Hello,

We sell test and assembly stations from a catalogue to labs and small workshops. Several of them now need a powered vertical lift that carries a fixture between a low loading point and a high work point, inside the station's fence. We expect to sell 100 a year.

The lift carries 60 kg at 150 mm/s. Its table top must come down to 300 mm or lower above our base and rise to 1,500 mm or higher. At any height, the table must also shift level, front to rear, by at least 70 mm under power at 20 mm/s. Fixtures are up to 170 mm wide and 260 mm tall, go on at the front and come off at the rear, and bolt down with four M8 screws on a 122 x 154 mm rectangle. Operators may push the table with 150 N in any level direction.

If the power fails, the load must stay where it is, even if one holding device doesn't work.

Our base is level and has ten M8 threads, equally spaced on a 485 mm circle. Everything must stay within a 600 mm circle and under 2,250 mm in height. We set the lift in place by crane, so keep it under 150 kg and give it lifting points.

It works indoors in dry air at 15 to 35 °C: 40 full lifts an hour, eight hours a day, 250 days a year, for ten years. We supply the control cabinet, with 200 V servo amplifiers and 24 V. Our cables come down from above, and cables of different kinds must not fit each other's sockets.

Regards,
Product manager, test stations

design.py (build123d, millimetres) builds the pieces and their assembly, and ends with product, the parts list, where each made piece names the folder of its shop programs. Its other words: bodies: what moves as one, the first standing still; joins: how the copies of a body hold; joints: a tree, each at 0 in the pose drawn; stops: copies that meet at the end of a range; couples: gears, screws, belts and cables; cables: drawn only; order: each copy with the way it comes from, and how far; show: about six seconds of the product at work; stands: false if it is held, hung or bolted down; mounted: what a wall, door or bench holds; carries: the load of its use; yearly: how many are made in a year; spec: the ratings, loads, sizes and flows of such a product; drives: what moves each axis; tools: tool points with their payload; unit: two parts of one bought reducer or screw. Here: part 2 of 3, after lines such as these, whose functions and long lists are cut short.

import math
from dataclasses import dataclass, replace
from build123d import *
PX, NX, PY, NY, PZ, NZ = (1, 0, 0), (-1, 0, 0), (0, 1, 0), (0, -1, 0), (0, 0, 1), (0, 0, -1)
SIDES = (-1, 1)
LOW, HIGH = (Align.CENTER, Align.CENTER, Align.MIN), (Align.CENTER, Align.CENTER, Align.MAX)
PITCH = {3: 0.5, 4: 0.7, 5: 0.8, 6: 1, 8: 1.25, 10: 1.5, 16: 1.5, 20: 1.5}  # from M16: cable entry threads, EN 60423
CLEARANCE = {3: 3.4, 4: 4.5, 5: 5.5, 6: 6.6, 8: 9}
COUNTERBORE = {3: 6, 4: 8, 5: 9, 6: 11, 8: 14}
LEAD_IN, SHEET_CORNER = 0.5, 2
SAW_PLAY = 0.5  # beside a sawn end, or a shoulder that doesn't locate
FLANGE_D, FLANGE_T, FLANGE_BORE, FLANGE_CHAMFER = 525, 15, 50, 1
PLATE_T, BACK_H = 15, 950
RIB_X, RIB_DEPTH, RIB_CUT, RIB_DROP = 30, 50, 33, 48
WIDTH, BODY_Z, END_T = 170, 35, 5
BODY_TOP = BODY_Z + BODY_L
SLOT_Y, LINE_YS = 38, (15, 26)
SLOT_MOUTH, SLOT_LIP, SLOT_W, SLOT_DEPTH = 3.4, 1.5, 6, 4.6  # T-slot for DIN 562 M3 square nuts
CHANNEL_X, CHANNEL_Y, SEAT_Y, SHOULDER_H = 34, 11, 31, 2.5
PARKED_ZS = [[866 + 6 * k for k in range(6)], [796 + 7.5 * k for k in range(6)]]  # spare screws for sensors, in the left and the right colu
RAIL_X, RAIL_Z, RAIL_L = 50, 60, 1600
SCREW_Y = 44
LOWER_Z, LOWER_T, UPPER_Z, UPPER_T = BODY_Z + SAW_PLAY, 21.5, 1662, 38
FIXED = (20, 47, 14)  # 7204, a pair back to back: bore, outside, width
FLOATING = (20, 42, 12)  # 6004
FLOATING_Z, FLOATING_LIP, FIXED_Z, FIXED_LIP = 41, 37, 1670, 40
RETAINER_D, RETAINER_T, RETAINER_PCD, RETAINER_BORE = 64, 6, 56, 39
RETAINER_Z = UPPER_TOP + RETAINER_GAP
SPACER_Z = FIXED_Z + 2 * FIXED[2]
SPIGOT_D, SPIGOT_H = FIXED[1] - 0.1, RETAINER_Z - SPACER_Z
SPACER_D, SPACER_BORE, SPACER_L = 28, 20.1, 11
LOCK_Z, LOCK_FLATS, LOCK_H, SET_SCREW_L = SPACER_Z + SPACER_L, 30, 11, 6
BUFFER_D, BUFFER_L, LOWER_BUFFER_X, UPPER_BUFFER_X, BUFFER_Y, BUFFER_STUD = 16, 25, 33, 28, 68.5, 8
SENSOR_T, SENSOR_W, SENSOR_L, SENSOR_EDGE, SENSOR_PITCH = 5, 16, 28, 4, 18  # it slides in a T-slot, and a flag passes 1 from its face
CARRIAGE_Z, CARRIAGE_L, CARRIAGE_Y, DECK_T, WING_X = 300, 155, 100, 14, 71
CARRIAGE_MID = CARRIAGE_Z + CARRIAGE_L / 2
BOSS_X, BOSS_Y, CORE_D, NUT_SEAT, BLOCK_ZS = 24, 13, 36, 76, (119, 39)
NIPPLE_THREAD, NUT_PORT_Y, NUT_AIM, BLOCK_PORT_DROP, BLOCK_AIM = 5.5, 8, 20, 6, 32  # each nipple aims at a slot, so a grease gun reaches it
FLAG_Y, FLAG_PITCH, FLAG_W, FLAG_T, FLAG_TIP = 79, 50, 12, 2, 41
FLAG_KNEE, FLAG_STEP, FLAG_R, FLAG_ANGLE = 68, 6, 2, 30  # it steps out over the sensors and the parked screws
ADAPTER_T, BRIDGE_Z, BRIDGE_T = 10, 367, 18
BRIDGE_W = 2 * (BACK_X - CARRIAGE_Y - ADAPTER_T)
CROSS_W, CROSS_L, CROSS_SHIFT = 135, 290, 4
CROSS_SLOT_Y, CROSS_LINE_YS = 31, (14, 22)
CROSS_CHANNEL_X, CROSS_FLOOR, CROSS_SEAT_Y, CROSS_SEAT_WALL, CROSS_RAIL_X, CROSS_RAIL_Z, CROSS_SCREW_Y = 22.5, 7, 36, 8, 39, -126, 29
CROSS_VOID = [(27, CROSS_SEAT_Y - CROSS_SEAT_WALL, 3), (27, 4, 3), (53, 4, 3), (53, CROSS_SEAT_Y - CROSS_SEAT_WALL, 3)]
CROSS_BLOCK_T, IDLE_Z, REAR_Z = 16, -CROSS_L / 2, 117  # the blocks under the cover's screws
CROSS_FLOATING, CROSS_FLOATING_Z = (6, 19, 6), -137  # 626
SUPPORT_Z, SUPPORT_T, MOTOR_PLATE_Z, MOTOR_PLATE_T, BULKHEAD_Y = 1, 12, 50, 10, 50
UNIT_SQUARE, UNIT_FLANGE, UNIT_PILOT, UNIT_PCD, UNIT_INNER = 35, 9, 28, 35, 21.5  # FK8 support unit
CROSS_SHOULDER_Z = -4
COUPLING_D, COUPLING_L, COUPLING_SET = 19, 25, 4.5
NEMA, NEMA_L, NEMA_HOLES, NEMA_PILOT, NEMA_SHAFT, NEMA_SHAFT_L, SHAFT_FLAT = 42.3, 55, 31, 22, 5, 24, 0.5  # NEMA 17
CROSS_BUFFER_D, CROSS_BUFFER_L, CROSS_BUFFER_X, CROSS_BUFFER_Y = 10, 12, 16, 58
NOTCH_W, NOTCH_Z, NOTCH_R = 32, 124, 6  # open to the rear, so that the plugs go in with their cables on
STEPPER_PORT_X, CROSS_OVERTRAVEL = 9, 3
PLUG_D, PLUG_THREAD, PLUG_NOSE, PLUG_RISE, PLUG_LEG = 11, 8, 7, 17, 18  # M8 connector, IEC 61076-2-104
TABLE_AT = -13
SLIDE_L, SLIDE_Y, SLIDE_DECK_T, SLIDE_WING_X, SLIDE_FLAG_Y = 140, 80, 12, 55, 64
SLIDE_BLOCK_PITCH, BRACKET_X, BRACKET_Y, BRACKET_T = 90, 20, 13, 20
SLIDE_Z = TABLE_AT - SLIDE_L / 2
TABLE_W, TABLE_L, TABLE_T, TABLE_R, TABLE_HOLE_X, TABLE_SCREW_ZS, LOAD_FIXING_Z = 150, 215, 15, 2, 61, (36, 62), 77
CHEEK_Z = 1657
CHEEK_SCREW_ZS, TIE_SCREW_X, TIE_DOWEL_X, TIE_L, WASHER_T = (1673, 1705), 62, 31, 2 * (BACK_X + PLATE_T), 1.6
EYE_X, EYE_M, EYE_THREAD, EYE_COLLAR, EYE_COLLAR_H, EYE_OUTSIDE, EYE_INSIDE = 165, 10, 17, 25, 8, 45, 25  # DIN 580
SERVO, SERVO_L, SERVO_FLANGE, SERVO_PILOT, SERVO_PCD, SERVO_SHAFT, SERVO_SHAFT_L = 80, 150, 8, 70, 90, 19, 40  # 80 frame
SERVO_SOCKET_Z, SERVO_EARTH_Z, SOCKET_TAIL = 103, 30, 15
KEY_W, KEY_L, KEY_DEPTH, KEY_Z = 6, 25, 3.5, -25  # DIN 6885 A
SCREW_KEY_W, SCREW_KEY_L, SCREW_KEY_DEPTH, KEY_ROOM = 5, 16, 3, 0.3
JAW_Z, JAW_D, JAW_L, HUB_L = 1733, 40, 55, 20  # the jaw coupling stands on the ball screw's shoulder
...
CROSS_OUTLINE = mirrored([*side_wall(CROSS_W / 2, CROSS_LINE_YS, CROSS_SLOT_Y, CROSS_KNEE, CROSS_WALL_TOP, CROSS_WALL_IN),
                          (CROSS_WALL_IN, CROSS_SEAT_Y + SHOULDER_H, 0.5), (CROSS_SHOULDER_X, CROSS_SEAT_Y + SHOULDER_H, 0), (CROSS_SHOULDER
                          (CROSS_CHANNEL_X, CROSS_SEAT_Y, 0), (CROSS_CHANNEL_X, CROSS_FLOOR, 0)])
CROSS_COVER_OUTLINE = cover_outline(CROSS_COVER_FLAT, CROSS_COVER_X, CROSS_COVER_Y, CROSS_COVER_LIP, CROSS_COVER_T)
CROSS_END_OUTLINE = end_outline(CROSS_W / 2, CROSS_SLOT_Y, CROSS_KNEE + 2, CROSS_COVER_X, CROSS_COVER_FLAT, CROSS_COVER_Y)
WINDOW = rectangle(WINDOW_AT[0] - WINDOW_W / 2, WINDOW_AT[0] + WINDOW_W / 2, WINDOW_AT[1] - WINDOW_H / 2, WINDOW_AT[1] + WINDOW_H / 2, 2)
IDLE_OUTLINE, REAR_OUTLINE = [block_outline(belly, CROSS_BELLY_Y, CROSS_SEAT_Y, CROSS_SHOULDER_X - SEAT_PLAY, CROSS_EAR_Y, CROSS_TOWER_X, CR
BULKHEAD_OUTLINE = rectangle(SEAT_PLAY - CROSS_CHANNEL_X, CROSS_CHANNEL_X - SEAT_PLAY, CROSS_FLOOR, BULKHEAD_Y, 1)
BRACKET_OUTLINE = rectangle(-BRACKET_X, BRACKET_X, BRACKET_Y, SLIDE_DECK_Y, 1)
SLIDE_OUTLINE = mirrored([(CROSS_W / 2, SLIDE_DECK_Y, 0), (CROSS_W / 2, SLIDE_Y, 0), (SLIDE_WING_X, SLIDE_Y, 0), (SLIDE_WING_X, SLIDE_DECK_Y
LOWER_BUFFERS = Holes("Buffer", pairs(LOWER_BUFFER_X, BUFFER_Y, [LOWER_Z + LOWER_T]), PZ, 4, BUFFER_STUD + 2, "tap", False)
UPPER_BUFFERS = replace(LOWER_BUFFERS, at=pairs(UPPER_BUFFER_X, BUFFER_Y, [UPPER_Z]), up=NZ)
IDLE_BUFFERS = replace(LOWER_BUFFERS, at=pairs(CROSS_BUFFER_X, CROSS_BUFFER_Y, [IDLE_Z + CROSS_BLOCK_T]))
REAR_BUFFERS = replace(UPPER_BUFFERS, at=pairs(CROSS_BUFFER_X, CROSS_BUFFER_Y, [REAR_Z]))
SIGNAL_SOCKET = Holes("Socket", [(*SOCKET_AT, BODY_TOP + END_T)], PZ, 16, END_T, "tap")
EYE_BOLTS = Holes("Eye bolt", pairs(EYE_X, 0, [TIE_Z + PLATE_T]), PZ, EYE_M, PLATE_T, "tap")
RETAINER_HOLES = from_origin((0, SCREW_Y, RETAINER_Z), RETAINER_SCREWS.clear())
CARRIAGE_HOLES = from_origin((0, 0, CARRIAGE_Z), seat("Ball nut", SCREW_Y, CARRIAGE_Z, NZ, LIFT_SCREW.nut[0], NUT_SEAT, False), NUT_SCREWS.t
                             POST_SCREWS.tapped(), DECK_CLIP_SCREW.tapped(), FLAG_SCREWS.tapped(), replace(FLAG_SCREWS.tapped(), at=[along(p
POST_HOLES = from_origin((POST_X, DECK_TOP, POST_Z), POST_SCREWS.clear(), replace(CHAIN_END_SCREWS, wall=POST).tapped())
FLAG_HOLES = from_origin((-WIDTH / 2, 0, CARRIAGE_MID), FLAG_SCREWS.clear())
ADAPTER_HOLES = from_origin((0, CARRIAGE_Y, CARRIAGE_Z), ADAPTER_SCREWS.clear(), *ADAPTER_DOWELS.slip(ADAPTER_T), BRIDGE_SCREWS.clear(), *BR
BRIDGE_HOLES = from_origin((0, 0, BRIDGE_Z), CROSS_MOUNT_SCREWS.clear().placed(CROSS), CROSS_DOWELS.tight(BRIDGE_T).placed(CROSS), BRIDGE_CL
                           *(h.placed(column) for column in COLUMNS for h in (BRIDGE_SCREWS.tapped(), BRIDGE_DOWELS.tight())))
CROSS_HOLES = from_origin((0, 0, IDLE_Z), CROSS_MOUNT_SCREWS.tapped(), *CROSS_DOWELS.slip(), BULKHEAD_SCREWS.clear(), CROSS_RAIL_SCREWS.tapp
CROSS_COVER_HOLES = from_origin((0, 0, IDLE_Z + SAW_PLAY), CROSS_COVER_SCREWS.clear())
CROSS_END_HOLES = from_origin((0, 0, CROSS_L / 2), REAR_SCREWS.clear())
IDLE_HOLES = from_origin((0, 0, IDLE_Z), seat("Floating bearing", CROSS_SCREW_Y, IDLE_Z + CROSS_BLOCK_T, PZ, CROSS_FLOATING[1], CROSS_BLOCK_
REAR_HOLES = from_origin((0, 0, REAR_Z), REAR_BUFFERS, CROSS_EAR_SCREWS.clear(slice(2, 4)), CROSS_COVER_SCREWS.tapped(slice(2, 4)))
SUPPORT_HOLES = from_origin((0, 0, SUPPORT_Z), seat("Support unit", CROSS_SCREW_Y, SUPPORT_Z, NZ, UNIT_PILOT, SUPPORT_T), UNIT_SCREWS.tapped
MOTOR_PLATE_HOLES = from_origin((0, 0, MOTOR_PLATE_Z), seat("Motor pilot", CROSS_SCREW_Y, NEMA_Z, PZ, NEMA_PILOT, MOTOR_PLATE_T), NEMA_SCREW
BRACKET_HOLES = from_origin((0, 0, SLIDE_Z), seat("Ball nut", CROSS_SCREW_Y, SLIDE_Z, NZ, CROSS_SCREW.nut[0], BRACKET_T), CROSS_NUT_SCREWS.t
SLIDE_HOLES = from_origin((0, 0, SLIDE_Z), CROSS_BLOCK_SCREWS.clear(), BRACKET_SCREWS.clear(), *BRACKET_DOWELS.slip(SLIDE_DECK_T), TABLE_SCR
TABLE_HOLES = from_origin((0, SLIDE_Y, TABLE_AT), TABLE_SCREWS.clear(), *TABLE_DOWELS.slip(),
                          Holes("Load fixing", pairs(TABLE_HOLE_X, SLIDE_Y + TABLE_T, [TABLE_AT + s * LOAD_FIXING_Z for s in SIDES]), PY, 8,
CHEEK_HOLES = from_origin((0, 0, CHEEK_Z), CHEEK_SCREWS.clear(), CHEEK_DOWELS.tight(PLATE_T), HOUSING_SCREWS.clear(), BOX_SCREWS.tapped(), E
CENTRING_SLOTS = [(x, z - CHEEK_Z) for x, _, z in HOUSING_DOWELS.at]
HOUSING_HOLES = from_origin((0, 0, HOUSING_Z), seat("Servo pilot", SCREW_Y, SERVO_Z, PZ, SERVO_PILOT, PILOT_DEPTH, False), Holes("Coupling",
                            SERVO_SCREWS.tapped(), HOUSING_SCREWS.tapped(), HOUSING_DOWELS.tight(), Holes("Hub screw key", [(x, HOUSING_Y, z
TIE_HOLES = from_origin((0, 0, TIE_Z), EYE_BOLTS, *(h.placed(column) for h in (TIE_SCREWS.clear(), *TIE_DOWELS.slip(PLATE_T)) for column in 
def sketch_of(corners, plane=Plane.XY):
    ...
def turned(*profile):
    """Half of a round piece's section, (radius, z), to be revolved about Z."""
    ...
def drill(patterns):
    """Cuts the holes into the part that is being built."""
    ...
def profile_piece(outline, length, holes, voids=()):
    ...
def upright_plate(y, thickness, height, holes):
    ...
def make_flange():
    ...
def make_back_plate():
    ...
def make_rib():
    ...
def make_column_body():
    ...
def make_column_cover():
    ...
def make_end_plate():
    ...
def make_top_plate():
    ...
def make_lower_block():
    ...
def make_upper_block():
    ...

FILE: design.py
def make_retainer():
    bore, spigot, rim = RETAINER_BORE / 2, SPIGOT_D / 2, RETAINER_D / 2
    with BuildPart() as retainer:
        revolve(turned((bore, -SPIGOT_H), (spigot - LEAD_IN, -SPIGOT_H), (spigot, LEAD_IN - SPIGOT_H), (spigot, 0), (rim, 0), (rim, RETAINER_T), (bore, RETAINER_T)), Axis.Z)
        drill(RETAINER_HOLES)
    return retainer.part


def make_spacer():
    bore, rim = SPACER_BORE / 2, SPACER_D / 2
    with BuildPart() as spacer:
        revolve(turned((bore + LEAD_IN, 0), (rim - LEAD_IN, 0), (rim, LEAD_IN), (rim, SPACER_L), (bore, SPACER_L), (bore, LEAD_IN)), Axis.Z)
    return spacer.part


def make_carriage():
    with BuildPart() as carriage:
        extrude(sketch_of(CARRIAGE_OUTLINE), amount=CARRIAGE_L)
        with Locations((0, SCREW_Y)):
            Hole(CORE_D / 2)
        with BuildSketch(Plane.XZ.offset(-DECK_TOP)), Locations((CHAIN_X, -RAMP), (CHAIN_X, CARRIAGE_L + RAMP)):
            SlotCenterToCenter(RAMP_L, 4 * RAMP)
        extrude(amount=1.5 * RAMP, taper=45, mode=Mode.SUBTRACT)
        drill(CARRIAGE_HOLES)
    return carriage.part


def make_chain_post():
    return profile_piece(rectangle(-POST / 2, POST / 2, 0, POST), POST_L, POST_HOLES)


def make_flag():
    shift, run = FLAG_T * math.tan(math.radians(FLAG_ANGLE / 2)), FLAG_STEP / math.tan(math.radians(FLAG_ANGLE))
    root, outer = FLAG_Y - FLAG_W / 2, FLAG_R + FLAG_T
    blade = [(0, root, 0), (-FLAG_T, root, 0), (-FLAG_T, FLAG_KNEE + shift, FLAG_R), (-FLAG_T - FLAG_STEP, FLAG_KNEE - run + shift, outer), (-FLAG_T - FLAG_STEP, FLAG_TIP, 0),
             (-FLAG_STEP, FLAG_TIP, 0), (-FLAG_STEP, FLAG_KNEE - run, FLAG_R), (0, FLAG_KNEE, outer)]
    with BuildPart() as flag:
        with BuildSketch(Plane.YZ):
            with Locations((FLAG_Y, 0)):
                RectangleRounded(FLAG_W, FLAG_PITCH + FLAG_W, SHEET_CORNER)
        extrude(amount=-FLAG_T)
        extrude(sketch_of(blade), amount=FLAG_W / 2, both=True)
        drill(FLAG_HOLES)
    return flag.part


def make_adapter_plate():
    return upright_plate(0, ADAPTER_T, CARRIAGE_L, ADAPTER_HOLES)


def make_bridge_plate():
    return profile_piece(rectangle(-BRIDGE_W / 2, BRIDGE_W / 2, -WIDTH / 2, WIDTH / 2), BRIDGE_T, BRIDGE_HOLES)


def make_cross_body():
    blank = profile_piece(CROSS_OUTLINE, CROSS_L, CROSS_HOLES, both_sides(CROSS_VOID))
    with BuildPart() as body:
        add(blank)
        with BuildSketch(Plane.XZ), Locations((0, CROSS_L)):
            RectangleRounded(NOTCH_W, CROSS_L - 2 * NOTCH_Z, NOTCH_R)
        extrude(amount=-CROSS_FLOOR, mode=Mode.SUBTRACT)
    return body.part


def make_cross_cover():
    return profile_piece(CROSS_COVER_OUTLINE, CROSS_L - 2 * SAW_PLAY, CROSS_COVER_HOLES)


def make_front_plate():
    return profile_piece(CROSS_END_OUTLINE, END_T, CROSS_END_HOLES)


def make_rear_plate():
    return profile_piece(CROSS_END_OUTLINE, END_T, CROSS_END_HOLES, [WINDOW])


def make_idle_block():
    return profile_piece(IDLE_OUTLINE, CROSS_BLOCK_T, IDLE_HOLES)


def make_rear_block():
    return profile_piece(REAR_OUTLINE, CROSS_BLOCK_T, REAR_HOLES)


def make_support_plate():
    return profile_piece(BULKHEAD_OUTLINE, SUPPORT_T, SUPPORT_HOLES)


def make_stepper_plate():
    return profile_piece(BULKHEAD_OUTLINE, MOTOR_PLATE_T, MOTOR_PLATE_HOLES)


def make_nut_bracket():
    return profile_piece(BRACKET_OUTLINE, BRACKET_T, BRACKET_HOLES)


def make_cross_carriage():
    return profile_piece(SLIDE_OUTLINE, SLIDE_L, SLIDE_HOLES)


def make_table():
    with BuildPart() as table:
        with BuildSketch(Plane.ZX):
            RectangleRounded(TABLE_L, TABLE_W, TABLE_R)
        extrude(amount=TABLE_T)
        drill(TABLE_HOLES)
    return table.part


def make_cheek():
    blank = upright_plate(-PLATE_T, PLATE_T, TIE_Z - CHEEK_Z, CHEEK_HOLES)
    with BuildPart() as cheek:
        add(blank)
        with BuildSketch(Plane.XZ), Locations(*CENTRING_SLOTS):
            SlotOverall(CENTRING_L, CENTRING_W)
        extrude(amount=PLATE_T, mode=Mode.SUBTRACT)
    return cheek.part


def make_motor_mount():
    return profile_piece(HOUSING_OUTLINE, SERVO_Z - HOUSING_Z, HOUSING_HOLES)


def make_tie_plate():
    return profile_piece(rectangle(-TIE_L / 2, TIE_L / 2, -WIDTH / 2, WIDTH / 2), PLATE_T, TIE_HOLES)


# ---- Bought pieces
def make_screw(head, m, length):
    """ISO 4762 cap, ISO 7380 button, ISO 7045 pan or ISO 10642 countersunk head."""
    r, tip = m / 2, 0.12 * m
    shank = [(0, -length), (r - tip, -length), (r, tip - length)]
    if head == "ISO4762":
        wide, top, key = {3: 5.5, 4: 7, 5: 8.5, 6: 10, 8: 13}[m] / 2, m, {3: 2.5, 4: 3, 5: 4, 6: 5, 8: 6}[m]
        crown = [(r, 0), (wide, 0), (wide, 0.9 * top), (0.9 * wide, top)]
    elif head == "ISO10642":
        wide, top, key = 1.12 * m, 0, {3: 2, 4: 2.5}[m]
        crown = [(r, r - wide), (wide, 0)]
    else:
        wide, top, key = (2.8, 2.4, 2) if head == "ISO7045" else ({3: 2.85, 4: 3.8, 6: 5.25}[m], 0.55 * m, {3: 2, 4: 2.5, 6: 4}[m])
        crown = [(r, 0), (wide, 0), (wide, 0.15 * top), (0.9 * wide, 0.45 * top), (0.5 * wide, top)]
    with BuildPart() as screw:
        revolve(turned(*shank, *crown, (0, top)), Axis.Z)
        with BuildSketch(Plane.XY.offset(top)):
            RegularPolygon(key / 2, 6, major_radius=False)
        extrude(amount=-0.45 * m, mode=Mode.SUBTRACT)
    return screw.part


def make_set_screw():
    with BuildPart() as screw:
        revolve(turned((0, 0), (0, -SET_SCREW_L), (1.5, -SET_SCREW_L), (2, 0.5 - SET_SCREW_L), (2, 0)), Axis.Z)
        with BuildSketch():
            RegularPolygon(1, 6, major_radius=False)
        extrude(amount=-2, mode=Mode.SUBTRACT)
    return screw.part


def make_dowel(d, length, pull):
    with BuildPart() as dowel:
        Cylinder(d / 2, length, align=LOW)
        chamfer(dowel.edges().filter_by(GeomType.CIRCLE), d / 10)
        if pull:
            drill([Holes("Puller", [(0, 0, length)], PZ, pull, length / 2)])
    return dowel.part


def make_ring(bore, outside, width):
    with BuildPart() as ring:
        Cylinder(outside / 2, width, align=LOW)
        Hole(bore / 2)
    return ring.part


def make_bearing(bore, outside, width):
    """The inner ring, and the outer ring with its balls and seals."""
    race = (bore + 0.32 * (outside - bore)) / 2
    lip, rim = outside / 2 - 0.16 * (outside - bore), outside / 2
    with BuildPart() as outer:
        revolve(turned((race + 0.05, 0.3), (lip, 0.3), (lip, 0), (rim, 0), (rim, width), (lip, width), (lip, width - 0.3), (race + 0.05, width - 0.3)), Axis.Z)
    return make_ring(bore, 2 * race, width), outer.part


def make_nut(m, flats, height, sides):
    with BuildPart() as nut:
        with BuildSketch():
            RegularPolygon(flats / 2, sides, major_radius=False, rotation=180 / sides)
            Circle(0.62 * flats, mode=Mode.INTERSECT)
            Circle(m / 2, mode=Mode.SUBTRACT)
        extrude(amount=height)
    return nut.part


def make_lock_nut():
    blank = make_nut(FIXED[0], LOCK_FLATS, LOCK_H, 6)
    with BuildPart() as nut:
        add(blank)
        drill([Holes("Set screw", [(LOCK_FLATS / 2, 0, LOCK_H / 2)], PX, 4, LOCK_FLATS / 2)])
    return nut.part


def make_circlip(groove, thickness, width, lug, lug_w, eye, gap):
    """DIN 471, sprung into its groove."""
    inner, across = groove / 2, (gap + lug_w) / 2
    with BuildPart() as ring:
        with BuildSketch() as flat:
            with Locations((0, 0.2 * width)):
                Circle(inner + 0.8 * width)
            with Locations(*[(side * across, -0.6 * inner) for side in SIDES]):
                Rectangle(lug_w, inner + lug, align=(Align.CENTER, Align.MAX))
            Circle(inner + lug, mode=Mode.INTERSECT)
            Circle(inner, mode=Mode.SUBTRACT)
            Rectangle(gap, inner + 2 * lug, align=(Align.CENTER, Align.MAX), mode=Mode.SUBTRACT)
            fillet(flat.vertices(), 0.15 * width)
            with Locations(*[(side * across, -math.sqrt((inner + lug - eye) ** 2 - across**2)) for side in SIDES]):
                Circle(eye / 2, mode=Mode.SUBTRACT)
        extrude(amount=thickness)
    return ring.part


def rail_section(g, play):
    w, waist, h = g.width / 2 + play, 0.37 * g.width + play, g.height
    return sketch_of(mirrored([(x, y, 0) for x, y in [(w, -play), (w, 0.45 * h), (waist, 0.58 * h), (waist, 0.68 * h), (w, 0.8 * h), (w, 0.95 * h + play), (w - 0.05 * h, h + play)]]))


def make_rail(g):
    with BuildPart() as rail:
        extrude(rail_section(g, 0), amount=g.length)
        drill([Holes("Rail", [(0, g.height, z) for z in g.holes], PY, g.hole[0], g.height, sink_d=g.hole[1], sink=g.hole[2])])
    return rail.part


def make_guide_block(g, port=None):
    with BuildPart() as block:
        extrude(sketch_of(rectangle(-g.block_w / 2, g.block_w / 2, g.gap, g.top, 0.5)), amount=g.steel_l / 2, both=True)
        extrude(sketch_of(rectangle(0.5 - g.block_w / 2, g.block_w / 2 - 0.5, g.gap, g.top - 1, 1)), amount=g.block_l / 2, both=True)  # end caps with wipers
        extrude(rail_section(g, 0.05), amount=g.block_l, both=True, mode=Mode.SUBTRACT)
        if port:
            drill([Holes("Grease port", [port], PZ, 6, NIPPLE_THREAD + 2)])
        drill([Holes("Block", g.taps, PY, g.m, g.thread_l)])
    return block.part


def make_ball_screw(s, flat=0):
    """The shoulder for the fixed bearings lies at z = 0, the drive end above it, with a flat or a keyway."""
    (j, jl, jt), (b, bl), (k, kl, kb, gd, gw), end = s.journal, s.drive, s.tail, -s.thread_l
    with BuildPart() as screw:
        revolve(turned((0, end - kl), (k / 2 - LEAD_IN, end - kl), (k / 2, end - kl + LEAD_IN), (k / 2, end - kb - gw), (gd / 2, end - kb - gw), (gd / 2, end - kb), (k / 2, end - kb), (k / 2, end),
                       (s.d / 2, end), (s.d / 2, 0), (j / 2, 0), (j / 2, jl - jt), (j / 2 - 0.7, jl - jt), (j / 2 - 0.7, jl - jt + 1), (j / 2, jl - jt + 1), (j / 2, jl - LEAD_IN), (j / 2 - LEAD_IN, jl),
                       (b / 2, jl), (b / 2, jl + bl - LEAD_IN), (b / 2 - LEAD_IN, jl + bl), (0, jl + bl)), Axis.Z)
        if flat:
            with Locations((0, b - flat, jl)):
                Box(b, b, bl, align=LOW, mode=Mode.SUBTRACT)
        else:
            with BuildSketch(SCREW_KEY_SEAT):
                SlotOverall(SCREW_KEY_L, SCREW_KEY_W)
            extrude(amount=SCREW_KEY_W, mode=Mode.SUBTRACT)
    return screw.part


def make_ball_nut(s):
    """Its flange lies below z = 0; the body is ground g6."""
    (d, length), (flange, t, flats) = s.nut, s.flange
    with BuildPart() as nut:
        with BuildSketch():
            Circle(flange / 2)
            Rectangle(flange, flats, rotation=90 * s.upright, mode=Mode.INTERSECT)
        extrude(amount=-t)
        Cylinder(d / 2 - 0.01, length - t, align=LOW)
        chamfer(nut.edges().group_by(Axis.Z)[-1], 0.8)
        Hole(s.d / 2)
        drill([Holes("Flange", s.bolts(0, -t), NZ, CLEARANCE[s.m], t)])
        if s.upright:
            drill([Holes("Grease way", [NUT_PORT], PX, 3, flats / 2, sink_d=6, sink=NIPPLE_THREAD + 2)])
    return nut.part


def make_grease_nipple():
    """DIN 71412 B, M6: the thread points to -z, and the head leans 45 degrees toward +x."""
    with BuildPart() as nipple:
        Cylinder(3, NIPPLE_THREAD, align=HIGH)
        chamfer(nipple.edges().group_by(Axis.Z)[0], 0.6)
        with BuildSketch():
            RegularPolygon(4.5, 6, major_radius=False, rotation=30)
        extrude(amount=8)
        head = revolve(turned((0, 0), (3, 0), (3, 5), (2.45, 6.4), (2.45, 7.8), (3.25, 8.8), (3.25, 9.9), (1.6, 12.5), (0, 12.5)), Axis.Z, mode=Mode.PRIVATE)
        with Locations(facing((0, 0, 4.5), (1, 0, 1))):
            add(head)
        Cylinder(1.25, 2 * NIPPLE_THREAD, mode=Mode.SUBTRACT)
    return nipple.part


def make_buffer(d, length):
    with BuildPart() as buffer:
        Cylinder(d / 2, length, align=LOW)
        fillet(buffer.edges().group_by(Axis.Z)[-1], 1.5)
        Cylinder(2, BUFFER_STUD, align=HIGH)
    return buffer.part


def make_sensor():
    """It lies on z = 0 with its screws on the x axis; the sensing spot is beside them, toward +y."""
    with BuildPart() as sensor:
        extrude(sketch_of(rectangle(-SENSOR_L / 2, SENSOR_L / 2, -SENSOR_EDGE, SENSOR_W - SENSOR_EDGE, 1)), amount=SENSOR_T)
        chamfer(sensor.edges().group_by(Axis.Z)[-1], 0.5)
        drill([Holes("Sensor", pairs(SENSOR_PITCH / 2, 0, [SENSOR_T]), PZ, 3.2, SENSOR_T, sink_d=5.8, sink=SENSOR_SCREWS.sink)])
    return sensor.part


BOX_PORTS = Holes("Port", [(0, BOX_T, z) for z in PORT_ZS], PY, PLUG_THREAD, PLUG_NOSE + 1)

def make_sensor_box():
    """Four M8 ports, and the M12 trunk connector above them."""
    with BuildPart() as box:
        Box(BOX_W, BOX_T, BOX_L, align=(Align.CENTER, Align.MIN, Align.MIN))
        fillet(box.edges().filter_by(Axis.Y), 4)
        with Locations(facing((0, BOX_T, TRUNK_Z), PY)):
            Cylinder(6, 12, align=LOW)
            Cylinder(4.4, 12, align=LOW, mode=Mode.SUBTRACT)
        drill([BOX_PORTS, *from_origin((BOX_X, 0, BOX_Z), BOX_SCREWS.clear())])
    return box.part


def make_energy_chain(links):
    """An end bracket above z = 0, screwed down toward -x, and the links that hang from it."""
    with BuildPart() as chain:
        with BuildSketch(Plane.XY.offset(-links * CHAIN_PITCH)):
            Rectangle(CHAIN_H, CHAIN_W)
            with Locations((FOOTING_T + (CHAIN_INSIDE - CHAIN_H) / 2, 0)):
                Rectangle(CHAIN_INSIDE, CHAIN_INSIDE, mode=Mode.SUBTRACT)
        extrude(amount=links * CHAIN_PITCH + FOOTING_L)
        with Locations((FOOTING_T, 0, FOOTING_L)):
            Box(CHAIN_H, CHAIN_INSIDE, FOOTING_L - CHAIN_PITCH / 2, align=HIGH, mode=Mode.SUBTRACT)
        if links:
            with Locations(*[(0, 0, -k * CHAIN_PITCH) for k in range(links)]):  # the gaps between the crossbars
                Box(CHAIN_H, CHAIN_INSIDE, CHAIN_PITCH / 2, align=HIGH, mode=Mode.SUBTRACT)
        drill(from_origin((CHAIN_X, CHAIN_Y, CHAIN_TOP), CHAIN_SCREWS.clear()))
    return chain.part


SERVO_TAPS = [Holes("Socket", [(SERVO / 2, 0, SERVO_SOCKET_Z)], PX, 20, SOCKET_TAIL + 3), *from_origin((0, SCREW_Y, SERVO_Z), SERVO_EARTH_SCREW.tapped())]


def make_servo():
    """Flange, stator, brake and encoder cap; the mounting face lies at z = 0, and the shaft points down."""
    with BuildPart() as servo:
        with BuildSketch():
            RectangleRounded(SERVO, SERVO, 8)
            with PolarLocations(SERVO_PCD / 2, 4, 45):
                Circle(CLEARANCE[SERVO_SCREWS.m] / 2, mode=Mode.SUBTRACT)
        extrude(amount=SERVO_FLANGE)
        revolve(turned((0, 0), (0, -3), (SERVO_PILOT / 2 - LEAD_IN, -3), (SERVO_PILOT / 2 - 0.015, LEAD_IN - 3), (SERVO_PILOT / 2 - 0.015, 0)), Axis.Z)
        for bottom, top, size in ((SERVO_FLANGE, 84, SERVO), (84, 85, SERVO - 2), (85, 122, SERVO), (122, SERVO_L, SERVO - 6)):
            with BuildSketch(Plane.XY.offset(bottom)):
                RectangleRounded(size, size, 8)
                with PolarLocations(SERVO_PCD / 2 + 10, 4, 45):
                    RectangleRounded(28, 28, 7, rotation=45, mode=Mode.SUBTRACT)
            extrude(amount=top - bottom)
        chamfer(servo.edges().group_by(Axis.Z)[-1], 2)
        drill(SERVO_TAPS)
        Cylinder(SERVO_SHAFT / 2 + 0.05, 242, mode=Mode.SUBTRACT)
    return servo.part


def make_key(width, length):
    with BuildPart() as key:
        with BuildSketch():
            SlotOverall(length, width)
        extrude(amount=width)
        chamfer(key.edges().filter_by(Axis.Z, reverse=True), 0.3)
    return key.part


def make_servo_shaft():
    with BuildPart() as shaft:
        with Locations((0, 0, -SERVO_SHAFT_L)):
            Cylinder(SERVO_SHAFT / 2, SERVO_SHAFT_L + 120, align=LOW)
        chamfer(shaft.edges().group_by(Axis.Z)[0], LEAD_IN)
        with BuildSketch(KEY_SEAT):
            SlotOverall(KEY_L, KEY_W)
        extrude(amount=KEY_W, mode=Mode.SUBTRACT)
    return shaft.part


HUB_TAPS = Holes("Clamp", [(x, 0, z - JAW_Z) for x, _, z in HUB_SCREWS.at], PY, HUB_SCREWS.m, JAW_D / 2)


def make_jaw_coupling():
    """Two keyed hubs, each slit and drawn shut by one screw."""
    rim, small, large, neck = JAW_D / 2, LIFT_SCREW.drive[0] / 2, SERVO_SHAFT / 2, 2 * HUB_SCREW_END
    with BuildPart() as coupling:
        revolve(turned((small + LEAD_IN, 0), (rim, 0), (rim, HUB_L), (rim - 1, HUB_L), (rim - 1, JAW_L - HUB_L), (rim, JAW_L - HUB_L), (rim, JAW_L),
                       (large + LEAD_IN, JAW_L), (large, JAW_L - LEAD_IN), (large, HUB_L + 1), (small, HUB_L + 1), (small, LEAD_IN)), Axis.Z)
        for key_seat, width, z in ((SCREW_KEY_SEAT, SCREW_KEY_W, 0), (KEY_SEAT, KEY_W, JAW_L - HUB_L)):
            with Locations((key_seat.origin.X - width / 2 - KEY_ROOM, 0, z)):
                Box(width, width, HUB_L, align=LOW, mode=Mode.SUBTRACT)
        with Locations((rim, 0, 0), Location((rim, 0, JAW_L), (180, 0, 0))):
            Box(JAW_D, HUB_SLIT, neck, align=LOW, mode=Mode.SUBTRACT)
            with Locations((0, 0, neck)):
                Box(JAW_D, JAW_D + 2, HUB_SLIT, align=LOW, mode=Mode.SUBTRACT)
        drill([HUB_TAPS, replace(HUB_TAPS, at=[along(p, PY, rim) for p in HUB_TAPS.at], d=CLEARANCE[HUB_SCREWS.m], sink_d=COUNTERBORE[HUB_SCREWS.m], sink=rim - HUB_SEAT)])
    return coupling.part


def make_eye_bolt():
    wire = (EYE_OUTSIDE - EYE_INSIDE) / 2
    with BuildPart() as bolt:
        revolve(turned((0, -EYE_THREAD), (EYE_M / 2 - 1, -EYE_THREAD), (EYE_M / 2, 1 - EYE_THREAD), (EYE_M / 2, 0), (EYE_COLLAR / 2, 0), (EYE_COLLAR / 2, EYE_COLLAR_H / 2), (wire / 4, EYE_COLLAR_H), (0, EYE_COLLAR_H)), Axis.Z)
        with Locations(Location((0, 0, EYE_OUTSIDE / 2 + LEAD_IN), (90, 0, 0))):
            Torus((EYE_OUTSIDE - wire) / 2, wire / 2)
    return bolt.part


def make_support_unit():
    """FK8: the housing with its outer rings, flange below z = 0; and the inner rings with their collars."""
    with BuildPart() as housing:
        with BuildSketch():
            Rectangle(UNIT_SQUARE, UNIT_SQUARE)
            Circle(21.5, mode=Mode.INTERSECT)
        extrude(amount=-UNIT_FLANGE)
        Cylinder(UNIT_PILOT / 2 - 0.01, SUPPORT_T + 2, align=LOW)
        chamfer(housing.edges().group_by(Axis.Z)[-1], LEAD_IN)
        Hole(6.05)
        drill(from_origin((0, CROSS_SCREW_Y, SUPPORT_Z), UNIT_SCREWS.clear()))
    return housing.part, make_ring(CROSS_SCREW.journal[0], 12, UNIT_INNER)


COUPLING_SCREWS = [(CROSS_SCREW.drive[0] / 2, COUPLING_SET), (NEMA_SHAFT / 2, COUPLING_L - COUPLING_SET)]  # the bore's radius, and the set screw's height


def make_coupling():
    with BuildPart() as coupling:
        Cylinder(COUPLING_D / 2, COUPLING_L, align=LOW)
        chamfer(coupling.edges().filter_by(GeomType.CIRCLE), LEAD_IN)
        drill([Holes("Bore", [(0, 0, 0)], NZ, NEMA_SHAFT, COUPLING_L, sink_d=CROSS_SCREW.drive[0], sink=COUPLING_L - 9), Holes("Set screw", [(0, COUPLING_D / 2, z) for _, z in COUPLING_SCREWS], PY, 4, COUPLING_D / 2)])
        with Locations(*[((-1) ** k * 5, 0, COUPLING_L / 2 + 1.6 * (k - 1.5)) for k in range(4)]):  # the cuts that let it bend
            Box(COUPLING_D, COUPLING_D + 2, 0.5, mode=Mode.SUBTRACT)
    return coupling.part


NEMA_TAPS = [(a * NEMA_HOLES / 2, b * NEMA_HOLES / 2, 0) for a in SIDES for b in SIDES]
STEPPER_PORT = replace(BOX_PORTS, at=[(STEPPER_PORT_X, 0, NEMA_L)], up=PZ)


def make_stepper():
    """Front cap, stator, rear cap and the driver's box with its supply connector and its sensor port; the shaft points to -z."""
    with BuildPart() as motor:
        for bottom, top, corner in ((0, 8, 3), (8, 31, 5), (31, 40, 3), (40, NEMA_L, 4)):
            with BuildSketch(Plane.XY.offset(bottom)) as section:
                Rectangle(NEMA, NEMA)
                chamfer(section.vertices(), corner)
            extrude(amount=top - bottom)
        Cylinder(NEMA_PILOT / 2 - 0.02, 4)
        with Locations((-STEPPER_PORT_X, 0, NEMA_L)):
            Cylinder(PLUG_THREAD / 2, PLUG_NOSE, align=LOW)
        Cylinder(NEMA_SHAFT / 2 + 0.05, 78, mode=Mode.SUBTRACT)
        drill([Holes("Flange", NEMA_TAPS, NZ, 3, 4.5), STEPPER_PORT])
    return motor.part


def make_stepper_shaft():
    with BuildPart() as shaft:
        with Locations((0, 0, -NEMA_SHAFT_L)):
            Cylinder(NEMA_SHAFT / 2, NEMA_SHAFT_L + 38, align=LOW)
        chamfer(shaft.edges().group_by(Axis.Z)[0], 0.3)
        with Locations((0, NEMA_SHAFT - SHAFT_FLAT, -NEMA_SHAFT_L)):
            Box(NEMA_SHAFT, NEMA_SHAFT, 15, align=LOW, mode=Mode.SUBTRACT)
    return shaft.part


def make_blanking_plug():
    with BuildPart() as plug:
        revolve(turned((0, -6), (8, -6), (8, 0), (10, 0), (10, 2), (9.5, 2.5), (0, 2.5)), Axis.Z)
        with Locations((0, 0, 2.5)):
            Box(10, 1.5, 3, mode=Mode.SUBTRACT)
    return plug.part


def make_socket(m, flats, nose, height, pins):
    """A round panel socket: mounting thread, hexagon, coupling thread, and keyed pins in a well."""
    with BuildPart() as socket:
        revolve(turned((0, -SOCKET_TAIL), (m / 2, -SOCKET_TAIL), (m / 2, 0), (nose / 2, 4), (nose / 2, height - LEAD_IN), (nose / 2 - LEAD_IN, height), (0, height)), Axis.Z)
        with BuildSketch():
            RegularPolygon(flats / 2, 6, major_radius=False)
        extrude(amount=4)
        with BuildSketch(Plane.XY.offset(height)):
            Circle(nose / 2 - 1.6)
            with Locations((0, nose / 2 - 1.6)):
                Circle(0.7, mode=Mode.SUBTRACT)
            with PolarLocations(0.23 * nose, pins, 22.5):
                Circle(nose / 28, mode=Mode.SUBTRACT)
        extrude(amount=5 - height, mode=Mode.SUBTRACT)
    return socket.part


def make_clip():
    """The cable runs along y above the origin, and the screw stands at +x."""
    r = CABLE_D / 2 + CLIP_T
    with BuildPart() as clip:
        with BuildSketch(Plane.XZ):
            Rectangle(CLIP_ARM + CLIP_W / 2, 2 * CLIP_T, align=Align.MIN)
            with Locations((0, r)):
                Circle(r)
                Circle(CABLE_D / 2, mode=Mode.SUBTRACT)
        extrude(amount=CLIP_W / 2, both=True)
        with Locations((CLIP_ARM, 0)):
            Hole(2.2)
    return clip.part


def make_keeper():
    with BuildPart() as keeper:
        Box(SLOT_LIP, SLOT_MOUTH + KEEPER_GRIP, KEEPER_L, align=(Align.MIN, Align.CENTER, Align.CENTER))
        fillet(keeper.edges().filter_by(Axis.Z), 0.4)
    return keeper.part


def make_plug(male):
    """An angled M8 plug that screws into a port, or onto a connector, along z; its cable leaves toward -y."""
    r, top = PLUG_THREAD / 2, PLUG_RISE + PLUG_D / 2
    coupling = [(0, 1 - PLUG_NOSE), (r, 1 - PLUG_NOSE), (r, 1)] if male else [(0, PLUG_NOSE), (r, PLUG_NOSE), (r, 1)]
    with BuildPart() as plug:
        revolve(turned(*coupling, (PLUG_D / 2, 1), (PLUG_D / 2, top), (0, top)), Axis.Z)
        with Locations(facing((0, 0, PLUG_RISE), NY)):
            Cylinder(PLUG_D / 2 - 1, PLUG_LEG, align=LOW)
    return plug.part


def make_earth_lug():
    """A flat palm that opens into the tube which is crimped on the wire."""
    tube = Pos(0, LUG_TUBE / 2)
    with BuildPart() as lug:
        with BuildSketch():
            Circle(LUG_W / 2)
            Rectangle(LUG_W / 2 + 0.1, LUG_W, align=(Align.MIN, Align.CENTER))
            Circle(2.15, mode=Mode.SUBTRACT)
        extrude(amount=LUG_T)
        with BuildSketch(Plane.YZ.offset(LUG_W / 2)):
            RectangleRounded(LUG_W, LUG_T, 0.3, align=(Align.CENTER, Align.MIN))
        with BuildSketch(Plane.YZ.offset(LUG_L - LUG_BARREL)), Locations(tube):
            RectangleRounded(LUG_TUBE, LUG_TUBE, LUG_TUBE / 2 - 0.02)
        loft()
        with BuildSketch(Plane.YZ.offset(LUG_L - LUG_BARREL)), Locations(tube):
            Circle(LUG_TUBE / 2)
            Circle(LEAD_D / 2, mode=Mode.SUBTRACT)
        extrude(amount=LUG_BARREL)
    return lug.part


def at(frames, points, piece, up=None):
    return [frame * (facing(p, up) if up else Pos(*p)) * piece for frame in frames for p in points]


if __name__ == "__main__":
    fixed_inner, fixed_outer = make_bearing(*FIXED)
    floating_inner, floating_outer = make_bearing(*FLOATING)
    cross_inner, cross_outer = make_bearing(*CROSS_FLOATING)
    unit_housing, unit_inner = make_support_unit()
    guide_block, buffer, cross_buffer = make_guide_block(GUIDE, BLOCK_PORT), make_buffer(BUFFER_D, BUFFER_L), make_buffer(CROSS_BUFFER_D, CROSS_BUFFER_L)
    parked_screw, slot_nut, sensor, sensor_plug = make_screw("ISO7045", 3, 4), make_nut(3, 5.5, 1.8, 4), make_sensor(), make_plug(True)
    clip, flag, lug = make_clip(), make_flag(), make_earth_lug()
    flag_places = [*(column * Pos(-WIDTH / 2, 0, CARRIAGE_MID) for column in COLUMNS), CROSS * Location((CROSS_W / 2, SLIDE_FLAG_Y - FLAG_Y, TABLE_AT), (0, 180, 0))]
    sensor_places = [*(LEFT * Plane((-WIDTH / 2, SLOT_Y, z), x_dir=PZ, z_dir=NX).location for z in SENSOR_ZS), CROSS * Plane((CROSS_W / 2, CROSS_SLOT_Y, CROSS_SENSOR_Z), x_dir=NZ, z_dir=PX).location]
    port_places = [*(LEFT * Plane((BOX_X, BOX_T, BOX_Z + z), x_dir=PZ, z_dir=PY).location for z in PORT_ZS[:3]), CROSS * Pos(STEPPER_PORT_X, CROSS_SCREW_Y, NEMA_Z + NEMA_L)]
    clip_places = [*(Location(along(s.at[0], NX, CLIP_ARM), (180, 0, 0)) for s in (ADAPTER_CLIP_SCREW, BRIDGE_CLIP_SCREW)), Plane((DECK_CLIP_X, DECK_TOP, DECK_CLIP_Z), x_dir=NX, z_dir=PY).location]
    lug_places = [Plane(s.at[0], x_dir=barrel, z_dir=s.up).location for s, barrel in ((EARTH_SCREW, NX), (SERVO_EARTH_SCREW, NY))]
    block_places = [Location(p, (0, 180 * (p[2] < CARRIAGE_MID), 0)) for p in BLOCKS]
    nipple, aims = make_grease_nipple(), (180 - BLOCK_AIM, BLOCK_AIM, BLOCK_AIM, 180 - BLOCK_AIM)
    on_screw = lambda z: [(0, SCREW_Y, z)]
    on_cross_screw = lambda z: CROSS * Pos(0, CROSS_SCREW_Y, z)
    assembly = Compound(children=[
        Location() * make_flange(),  # Flange-1
        *at(COLUMNS, [(0, 0, FLANGE_T)], make_back_plate()),  # Back plate
        *at(COLUMNS, pairs(RIB_X, -PLATE_T, [FLANGE_T]), make_rib()),  # Rib
        *at(COLUMNS, [(0, 0, BODY_Z)], make_column_body()),  # Column body
        *at(COLUMNS, [(0, 0, BODY_Z + SAW_PLAY)], make_column_cover()),  # Column cover
        *at(COLUMNS, [(0, 0, BODY_Z - END_T)], make_end_plate()),  # End plate
        *at(COLUMNS, [(0, 0, BODY_TOP)], make_top_plate()),  # Top plate
        *at(COLUMNS, [(0, 0, LOWER_Z)], make_lower_block()),  # Lower block
        *at(COLUMNS, [(0, 0, UPPER_Z)], make_upper_block()),  # Upper block
        *at(COLUMNS, on_screw(RETAINER_Z), make_retainer()),  # Retainer
        *at(COLUMNS, on_screw(SPACER_Z), make_spacer()),  # Spacer
        *at(COLUMNS, pairs(RAIL_X, SEAT_Y, [RAIL_Z]), make_rail(GUIDE)),  # Rail
        *[column * place * guide_block for column in COLUMNS for place in block_places],  # Guide block
        *at(COLUMNS, on_screw(FIXED_Z), make_ball_screw(LIFT_SCREW)),  # Ball screw
        *at(COLUMNS, on_screw(FIXED_Z), SCREW_KEY_SEAT.location * make_key(SCREW_KEY_W, SCREW_KEY_L)),  # Screw key
        *at(COLUMNS, on_screw(CARRIAGE_Z), make_ball_nut(LIFT_SCREW)),  # Ball nut
        *[column * Pos(0, SCREW_Y, CARRIAGE_Z) * Plane(NUT_PORT, x_dir=NZ, z_dir=PX).location * Rot(0, 0, NUT_AIM) * nipple for column in COLUMNS],  # Grease nipple
        *[column * place * Location(BLOCK_PORT, aim) * nipple for column in COLUMNS for place, aim in zip(block_places, aims)],  # Block nipple
        *at(COLUMNS, on_screw(FIXED_Z) + on_screw(FIXED_Z + FIXED[2]), fixed_inner),  # Fixed bearing inner ring
        *at(COLUMNS, on_screw(FIXED_Z) + on_screw(FIXED_Z + FIXED[2]), fixed_outer),  # Fixed bearing outer ring
        *at(COLUMNS, on_screw(FLOATING_Z), floating_inner),  # Floating bearing inner ring
        *at(COLUMNS, on_screw(FLOATING_Z), floating_outer),  # Floating bearing outer ring
        *at(COLUMNS, on_screw(FLOATING_Z - 1.2), make_circlip(LIFT_SCREW.tail[3], 1.2, 2.6, 4, 4, 2, 3.6)),  # Circlip
        *at(COLUMNS, on_screw(LOCK_Z), make_lock_nut()),  # Lock nut
        *at(COLUMNS, [(FIXED[0] / 2 + SET_SCREW_L, SCREW_Y, LOCK_Z + LOCK_H / 2)], make_set_screw(), PX),  # Lock nut set screw
        *[column * facing(p, h.up) * buffer for column in COLUMNS for h in (LOWER_BUFFERS, UPPER_BUFFERS) for p in h.at],  # Buffer
        *[place * sensor for place in sensor_places],  # Sensor
        *[place * Location((s * SENSOR_PITCH / 2, 0, -SLOT_LIP), (180, 0, 0)) * slot_nut for place in sensor_places for s in SIDES],  # Sensor nut
        *[place * sensor_plug for place in port_places],  # Sensor plug
        *[column * facing((SLOT_LIP - WIDTH / 2, SLOT_Y, z), PX) * slot_nut for column, zs in zip(COLUMNS, PARKED_ZS) for z in zs],  # Slot nut
        *[column * facing((-WIDTH / 2, SLOT_Y, z), NX) * parked_screw for column, zs in zip(COLUMNS, PARKED_ZS) for z in zs],  # Slot screw
        *at([LEFT], [(-WIDTH / 2, SLOT_Y, z) for z in KEEPER_ZS], make_keeper()),  # Cable keeper
        LEFT * Pos(*SIGNAL_SOCKET.at[0]) * make_socket(SIGNAL_SOCKET.d, 19, 12, 16, 5),  # Signal socket-1
        RIGHT * Pos(*SIGNAL_SOCKET.at[0]) * make_blanking_plug(),  # Blanking cap-1
        *at(COLUMNS, [(0, 0, CARRIAGE_Z)], make_carriage()),  # Carriage
        LEFT * Pos(POST_X, DECK_TOP, POST_Z) * make_chain_post(),  # Chain post-1
        LEFT * Pos(CHAIN_X, CHAIN_Y, CHAIN_TOP) * make_energy_chain(STRAIGHT_LINKS),  # Energy chain-1
        LEFT * Location((CHAIN_END_X, CHAIN_Y, CHAIN_END_Z), 180) * make_energy_chain(0),  # Chain end-1
        *[place * flag for place in flag_places],  # Flag
        *at(COLUMNS, [(0, CARRIAGE_Y, CARRIAGE_Z)], make_adapter_plate()),  # Adapter plate
        Pos(0, 0, BRIDGE_Z) * make_bridge_plate(),  # Bridge plate-1
        *[LEFT * place * clip for place in clip_places],  # Cable clip
        CROSS * Pos(0, 0, IDLE_Z) * make_cross_body(),  # Cross body-1
        CROSS * Pos(0, 0, IDLE_Z + SAW_PLAY) * make_cross_cover(),  # Cross cover-1
        CROSS * Pos(0, 0, IDLE_Z - END_T) * make_front_plate(),  # Front plate-1
        CROSS * Pos(0, 0, CROSS_L / 2) * make_rear_plate(),  # Rear plate-1
        CROSS * Pos(0, 0, IDLE_Z) * make_idle_block(),  # Idle block-1
        CROSS * Pos(0, 0, REAR_Z) * make_rear_block(),  # Rear block-1
        CROSS * Pos(0, 0, SUPPORT_Z) * make_support_plate(),  # Support plate-1
        CROSS * Pos(0, 0, MOTOR_PLATE_Z) * make_stepper_plate(),  # Stepper plate-1
        CROSS * Pos(0, 0, SLIDE_Z) * make_nut_bracket(),  # Nut bracket-1
        CROSS * Pos(0, 0, SLIDE_Z) * make_cross_carriage(),  # Cross carriage-1
        CROSS * Pos(0, SLIDE_Y, TABLE_AT) * make_table(),  # Table-1
        *at([CROSS], pairs(CROSS_RAIL_X, CROSS_SEAT_Y, [CROSS_RAIL_Z]), make_rail(CROSS_GUIDE)),  # Cross rail
        *at([CROSS], CROSS_BLOCKS, make_guide_block(CROSS_GUIDE)),  # Cross guide block
        on_cross_screw(CROSS_SHOULDER_Z) * make_ball_screw(CROSS_SCREW, SHAFT_FLAT),  # Cross ball screw-1
        on_cross_screw(SLIDE_Z) * make_ball_nut(CROSS_SCREW),  # Cross ball nut-1
        on_cross_screw(SUPPORT_Z) * unit_housing,  # Support unit-1
        on_cross_screw(CROSS_SHOULDER_Z) * unit_inner,  # Support unit inner ring-1
        on_cross_screw(CROSS_SHOULDER_Z + UNIT_INNER) * make_nut(8, 13, 6.5, 6),  # Cross lock nut-1
        on_cross_screw(CROSS_FLOATING_Z) * cross_inner,  # Cross bearing inner ring-1
        on_cross_screw(CROSS_FLOATING_Z) * cross_outer,  # Cross bearing outer ring-1
        on_cross_screw(CROSS_FLOATING_Z - 0.7) * make_circlip(CROSS_SCREW.tail[3], 0.7, 1.3, 2.7, 2.4, 1.2, 1.5),  # Cross circlip-1
        on_cross_screw(COUPLING_Z) * make_coupling(),  # Coupling-1
        *at([on_cross_screw(COUPLING_Z)], [(0, r - SHAFT_FLAT + SET_SCREW_L, z) for r, z in COUPLING_SCREWS], make_set_screw(), PY),  # Coupling set screw
        on_cross_screw(NEMA_Z) * make_stepper(),  # Stepper motor-1
        CROSS * Pos(-STEPPER_PORT_X, CROSS_SCREW_Y, NEMA_Z + NEMA_L) * make_plug(False),  # Stepper plug-1
        on_cross_screw(NEMA_Z) * make_stepper_shaft(),  # Stepper shaft-1
        *[CROSS * facing(p, h.up) * cross_buffer for h in (IDLE_BUFFERS, REAR_BUFFERS) for p in h.at],  # Cross buffer
        *at(COLUMNS, [(0, 0, CHEEK_Z)], make_cheek()),  # Cheek
        Pos(0, 0, TIE_Z) * make_tie_plate(),  # Tie plate-1
        *at([WORLD], EYE_BOLTS.at, make_eye_bolt()),  # Eye bolt
        *at(COLUMNS, [(0, 0, HOUSING_Z)], make_motor_mount()),  # Motor mount
        *at(COLUMNS, on_screw(JAW_Z), make_jaw_coupling()),  # Jaw coupling
        *at(COLUMNS, on_screw(SERVO_Z), make_servo()),  # Servo motor
        *at(COLUMNS, on_screw(SERVO_Z), make_servo_shaft()),  # Servo shaft
        *at(COLUMNS, on_screw(SERVO_Z), KEY_SEAT.location * make_key(KEY_W, KEY_L)),  # Key
        *at(COLUMNS, [(SERVO / 2, SCREW_Y, SERVO_Z + SERVO_SOCKET_Z)], make_socket(SERVO_TAPS[0].d, 25, 23, 26, 9), PX),  # Power socket
        LEFT * Pos(BOX_X, 0, BOX_Z) * make_sensor_box(),  # Sensor box-1
        *[column * place * lug for column in COLUMNS for place in lug_places],  # Earth lug
        *FOOT_SCREWS.washers(),  # Foot washer
        *TIE_SCREWS.washers(),  # Tie washer
        *EARTH_SCREW.washers(),  # Earth washer
        *SERVO_EARTH_SCREW.washers(),  # Servo earth washer
        *FOOT_SCREWS.copies(),  # Foot screw
        *RIB_SCREWS.copies(),  # Rib screw
        *MOUNT_SCREWS.copies(),  # Mounting screw
        *RAIL_SCREWS.copies(),  # Rail screw
        *BLOCK_SCREWS.copies(),  # Guide block screw
        *NUT_SCREWS.copies(),  # Ball nut screw
        *LOWER_SCREWS.copies(),  # Lower block screw
        *UPPER_SCREWS.copies(),  # Upper block screw
        *RETAINER_SCREWS.copies(),  # Retainer screw
        *COVER_SCREWS.copies(),  # Cover screw
        *END_SCREWS.copies(),  # End plate screw
        *TOP_SCREWS.copies(),  # Top plate screw
        *SENSOR_SCREWS.copies(),  # Sensor screw
        *CHAIN_SCREWS.copies(),  # Chain screw
        *CHAIN_END_SCREWS.copies(),  # Chain end screw
        *POST_SCREWS.copies(),  # Chain post screw
        *FLAG_SCREWS.copies(),  # Flag screw
        *CHEEK_SCREWS.copies(),  # Cheek screw
        *ADAPTER_SCREWS.copies(),  # Adapter screw
        *BRIDGE_SCREWS.copies(),  # Bridge screw
        *ADAPTER_CLIP_SCREW.copies(),  # Adapter clip screw
        *BRIDGE_CLIP_SCREW.copies(),  # Bridge clip screw
        *DECK_CLIP_SCREW.copies(),  # Deck clip screw
        *CROSS_MOUNT_SCREWS.copies(),  # Cross mounting screw
        *CROSS_RAIL_SCREWS.copies(),  # Cross rail screw
        *CROSS_BLOCK_SCREWS.copies(),  # Cross guide block screw
        *CROSS_EAR_SCREWS.copies(),  # Cross end block screw
        *CROSS_COVER_SCREWS.copies(),  # Cross cover screw
        *FRONT_SCREWS.copies(),  # Front plate screw
        *REAR_SCREWS.copies(),  # Rear plate screw
        *BULKHEAD_SCREWS.copies(),  # Bulkhead screw
        *UNIT_SCREWS.copies(),  # Support unit screw

        *NEMA_SCREWS.copies(),  # Stepper screw
        *CROSS_NUT_SCREWS.copies(),  # Cross nut screw
        *BRACKET_SCREWS.copies(),  # Nut bracket screw
        *CROSS_FLAG_SCREWS.copies(),  # Cross flag screw
        *CROSS_SENSOR_SCREWS.copies(),  # Cross sensor screw
        *TABLE_SCREWS.copies(),  # Table screw
        *TIE_SCREWS.copies(),  # Tie screw
        *SERVO_SCREWS.copies(),  # Servo screw
        *HOUSING_SCREWS.copies(),  # Motor mount screw
        *HUB_SCREWS.copies(),  # Hub screw
        *BOX_SCREWS.copies(),  # Sensor box screw
        *EARTH_SCREW.copies(),  # Earth screw
        *SERVO_EARTH_SCREW.copies(),  # Servo earth screw
        *FOOT_DOWELS.copies(),  # Foot dowel
        *MOUNT_DOWELS.copies(),  # Mounting dowel
        *UPPER_DOWELS.copies(),  # Upper block dowel
        *LOWER_DOWELS.copies(),  # Lower block dowel
        *ADAPTER_DOWELS.copies(),  # Adapter dowel
        *BRIDGE_DOWELS.copies(),  # Bridge dowel
        *CROSS_DOWELS.copies(),  # Cross dowel
        *BRACKET_DOWELS.copies(),  # Nut bracket dowel
        *TABLE_DOWELS.copies(),  # Table dowel
        *CHEEK_DOWELS.copies(),  # Cheek dowel
        *HOUSING_DOWELS.copies(),  # Motor mount dowel
        *TIE_DOWELS.copies(),  # Tie dowel
    ])


# ---- The product
SCREW_SETS = [v for v in list(globals().values()) if isinstance(v, Screws)]
DOWEL_SETS = [v for v in list(globals().values()) if isinstance(v, Dowels)]
PLATED = [MOUNT_SCREWS, CHEEK_SCREWS, RAIL_SCREWS, UPPER_SCREWS, ADAPTER_SCREWS, FRONT_SCREWS, REAR_SCREWS, TABLE_SCREWS, TIE_SCREWS, FOOT_SCREWS, EARTH_SCREW, SERVO_EARTH_SCREW]
ANODISED = ["Flange", "Back plate", "Rib", "End plate", "Top plate", "Lower block", "Upper block", "Adapter plate", "Bridge plate", "Front plate", "Rear plate",
            "Idle block", "Rear block", "Support plate", "Stepper plate", "Nut bracket", "Cross carriage", "Table", "Cheek", "Motor mount", "Tie plate", "Chain post"]
EXTRUDED = ["Column body", "Column cover", "Carriage", "Cross body", "Cross cover"]


def named(piece, count, side=0):
    """The copies of a piece: all of them, or the count that belongs to the left (0) or the right (1) column."""
    return [f"{piece}-{side * count + k + 1}" for k in range(count)]


def names(fasteners, side=None):
    return named(fasteners.name, len(fasteners.at) * (len(fasteners.frames) if side is None else 1), side or 0)


def made(name, material, finish):
    return {name: {"folder": name.lower().replace(" ", "_"), "material": material, "finish": finish}}


def bought(what, material, finish, grams, *threads, **more):
    return {"bought": what, "material": material, "finish": finish, "grams": grams, **({"threads": list(threads)} if threads else {}), **more}


def thread(male, d, start, heading, length, pitch=None):
    return {"male": male, "d": d, "pitch": pitch or PITCH[d], "from": start, "to": along(start, heading, length)}


def tapped_in(holes, pitch=None):
    return [thread(False, holes.d, p, along((0, 0, 0), holes.up, -1), holes.depth, pitch) for p in holes.at]


def guide_set(rail, block, what, g, grams, *more):
    return {rail: bought(what, "bearing steel", "blackened steel", grams[0]),
            block: bought(what, "bearing steel", "ground steel", grams[1], *[thread(False, g.m, p, NY, g.thread_l) for p in g.taps], *more)}


def screw_set(screw, nut, what, s, grams, *more):
    return {screw: bought(what, "bearing steel", "bright steel", grams[0], thread(True, s.d, (0, 0, 0), NZ, s.thread_l, s.lead), thread(True, s.journal[0], (0, 0, s.journal[1]), NZ, s.journal[2], 1)),
            nut: bought(what, "bearing steel", "grey steel", grams[1], thread(False, s.d, (0, 0, -s.flange[1]), PZ, s.nut[1], s.lead), *more)}


def put(copies, heading=None, travel=40, frame=WORLD):
    step = {"put": [copies] if isinstance(copies, str) else copies}
    return {**step, "from": way(frame, heading), "travel": travel} if heading else step


def fit(fasteners, side=0):
    return put(names(fasteners, side), fasteners.up, fasteners.length + 15, fasteners.frames[side])


def group(name, steps, heading, travel, frame=WORLD):
    return [{"group": name, "steps": steps}, put("@" + name, heading, travel, frame)]


def rings(bearing, k):
    return [f"{bearing} inner ring-{k}", f"{bearing} outer ring-{k}"]


def support_steps(side):
    k, frame = side + 1, COLUMNS[side]
    ribbed = [put(f"Back plate-{k}"), put(named("Rib", 2, side), NY, 30, frame), fit(RIB_SCREWS, side), fit(MOUNT_DOWELS, side)]
    return [*group(f"support {k}", ribbed, PZ, 40), put(named("Foot washer", 5, side), NZ, 20), fit(FOOT_SCREWS, side)]


def wiring_steps():
    """What only the left column has under its cover."""
    end = [put("Chain post-1"), put("Chain end-1", NX, 20, LEFT), fit(CHAIN_END_SCREWS)]
    return [put("Energy chain-1", PY, 30, LEFT), fit(CHAIN_SCREWS), *group("chain end", end, PY, 40, LEFT), fit(POST_SCREWS), put("Cable clip-3", PY, 40, LEFT), fit(DECK_CLIP_SCREW)]


def sensor_steps():
    nuts = named("Sensor nut", 6)
    return [put(nuts[:2], NZ, 160), put(nuts[2:], PZ, 720), put(named("Sensor", 3), NX, 20, LEFT), fit(SENSOR_SCREWS), put(named("Cable keeper", len(KEEPER_ZS)), NX, 20, LEFT)]


def column_steps(side):
    k, frame = side + 1, COLUMNS[side]
    blocks, nipples, buffers = [named(piece, 4, side) for piece in ("Guide block", "Block nipple", "Buffer")]
    guides = [step for block, nipple, end in zip(blocks, nipples, (PZ, PZ, NZ, NZ)) for step in group(block.lower(), [put(block), put(nipple, end, 20)], NZ, 450)]
    fixed_end = [put(f"Upper block-{k}"), put(rings("Fixed bearing", 2 * k - 1), PZ), put(rings("Fixed bearing", 2 * k), PZ), put(f"Retainer-{k}", PZ), fit(RETAINER_SCREWS, side), put(buffers[2:], NZ)]
    spindle = [put([f"Ball screw-{k}", f"Ball nut-{k}"]), put(f"Grease nipple-{k}", PX, 20, frame), put(f"Carriage-{k}", PZ, 1500), fit(NUT_SCREWS, side),
               *group(f"fixed end {k}", fixed_end, PZ, 150), put(f"Spacer-{k}", PZ, 90), put(f"Lock nut-{k}", PZ, 80), put(f"Lock nut set screw-{k}", PX, 20, frame),
               put(rings("Floating bearing", k), NZ), put(f"Circlip-{k}", NZ, 20), put(f"Lower block-{k}", NZ), put(buffers[:2], PZ)]
    drive = [put(f"Screw key-{k}", NX, 20, frame), put(f"Jaw coupling-{k}", PZ), put(names(HUB_SCREWS, side)[0], PY, 40, frame),
             *group(f"cheek {k}", [put(f"Cheek-{k}"), fit(CHEEK_DOWELS, side)], NY, 30, frame), fit(CHEEK_SCREWS, side), put(f"Motor mount-{k}", PZ, 80), fit(HOUSING_DOWELS, side), fit(HOUSING_SCREWS, side)]
    module = [put(f"Column body-{k}"), put(named("Rail", 2, side), PY, 40, frame), fit(RAIL_SCREWS, side), *guides, fit(UPPER_DOWELS, side), fit(LOWER_DOWELS, side),
              *group(f"spindle {k}", spindle, PY, 70, frame), fit(BLOCK_SCREWS, side), fit(UPPER_SCREWS, side), fit(LOWER_SCREWS, side),
              put(named("Slot nut", 6, side), NZ, 900), put(named("Slot screw", 6, side), NX, 20, frame), *([] if side else sensor_steps() + wiring_steps()),
              put(f"End plate-{k}", NZ), fit(END_SCREWS, side), put(f"Top plate-{k}", PZ, 70), fit(TOP_SCREWS, side), put("Blanking cap-1" if side else "Signal socket-1", PZ),
              put(f"Column cover-{k}", PY, 40, frame), fit(COVER_SCREWS, side), put(f"Flag-{k}", NX, 20, frame), fit(FLAG_SCREWS, side), *drive]
    return [*group(f"module {k}", module, PY, 40, frame), fit(MOUNT_SCREWS, side)]


def bridge_steps():
    bridge = [put("Bridge plate-1")]
    for side, frame in enumerate(COLUMNS):
        bridge += [fit(BRIDGE_DOWELS, side), put(f"Adapter plate-{side + 1}", NY, 30, frame), fit(BRIDGE_SCREWS, side)]
    bridge += [put(named("Cable clip", 2), NZ, 20), fit(ADAPTER_CLIP_SCREW), fit(BRIDGE_CLIP_SCREW)]
    return [*group("bridge", bridge, NY, 200), *(fit(fasteners, side) for fasteners in (ADAPTER_DOWELS, ADAPTER_SCREWS) for side in (0, 1))]
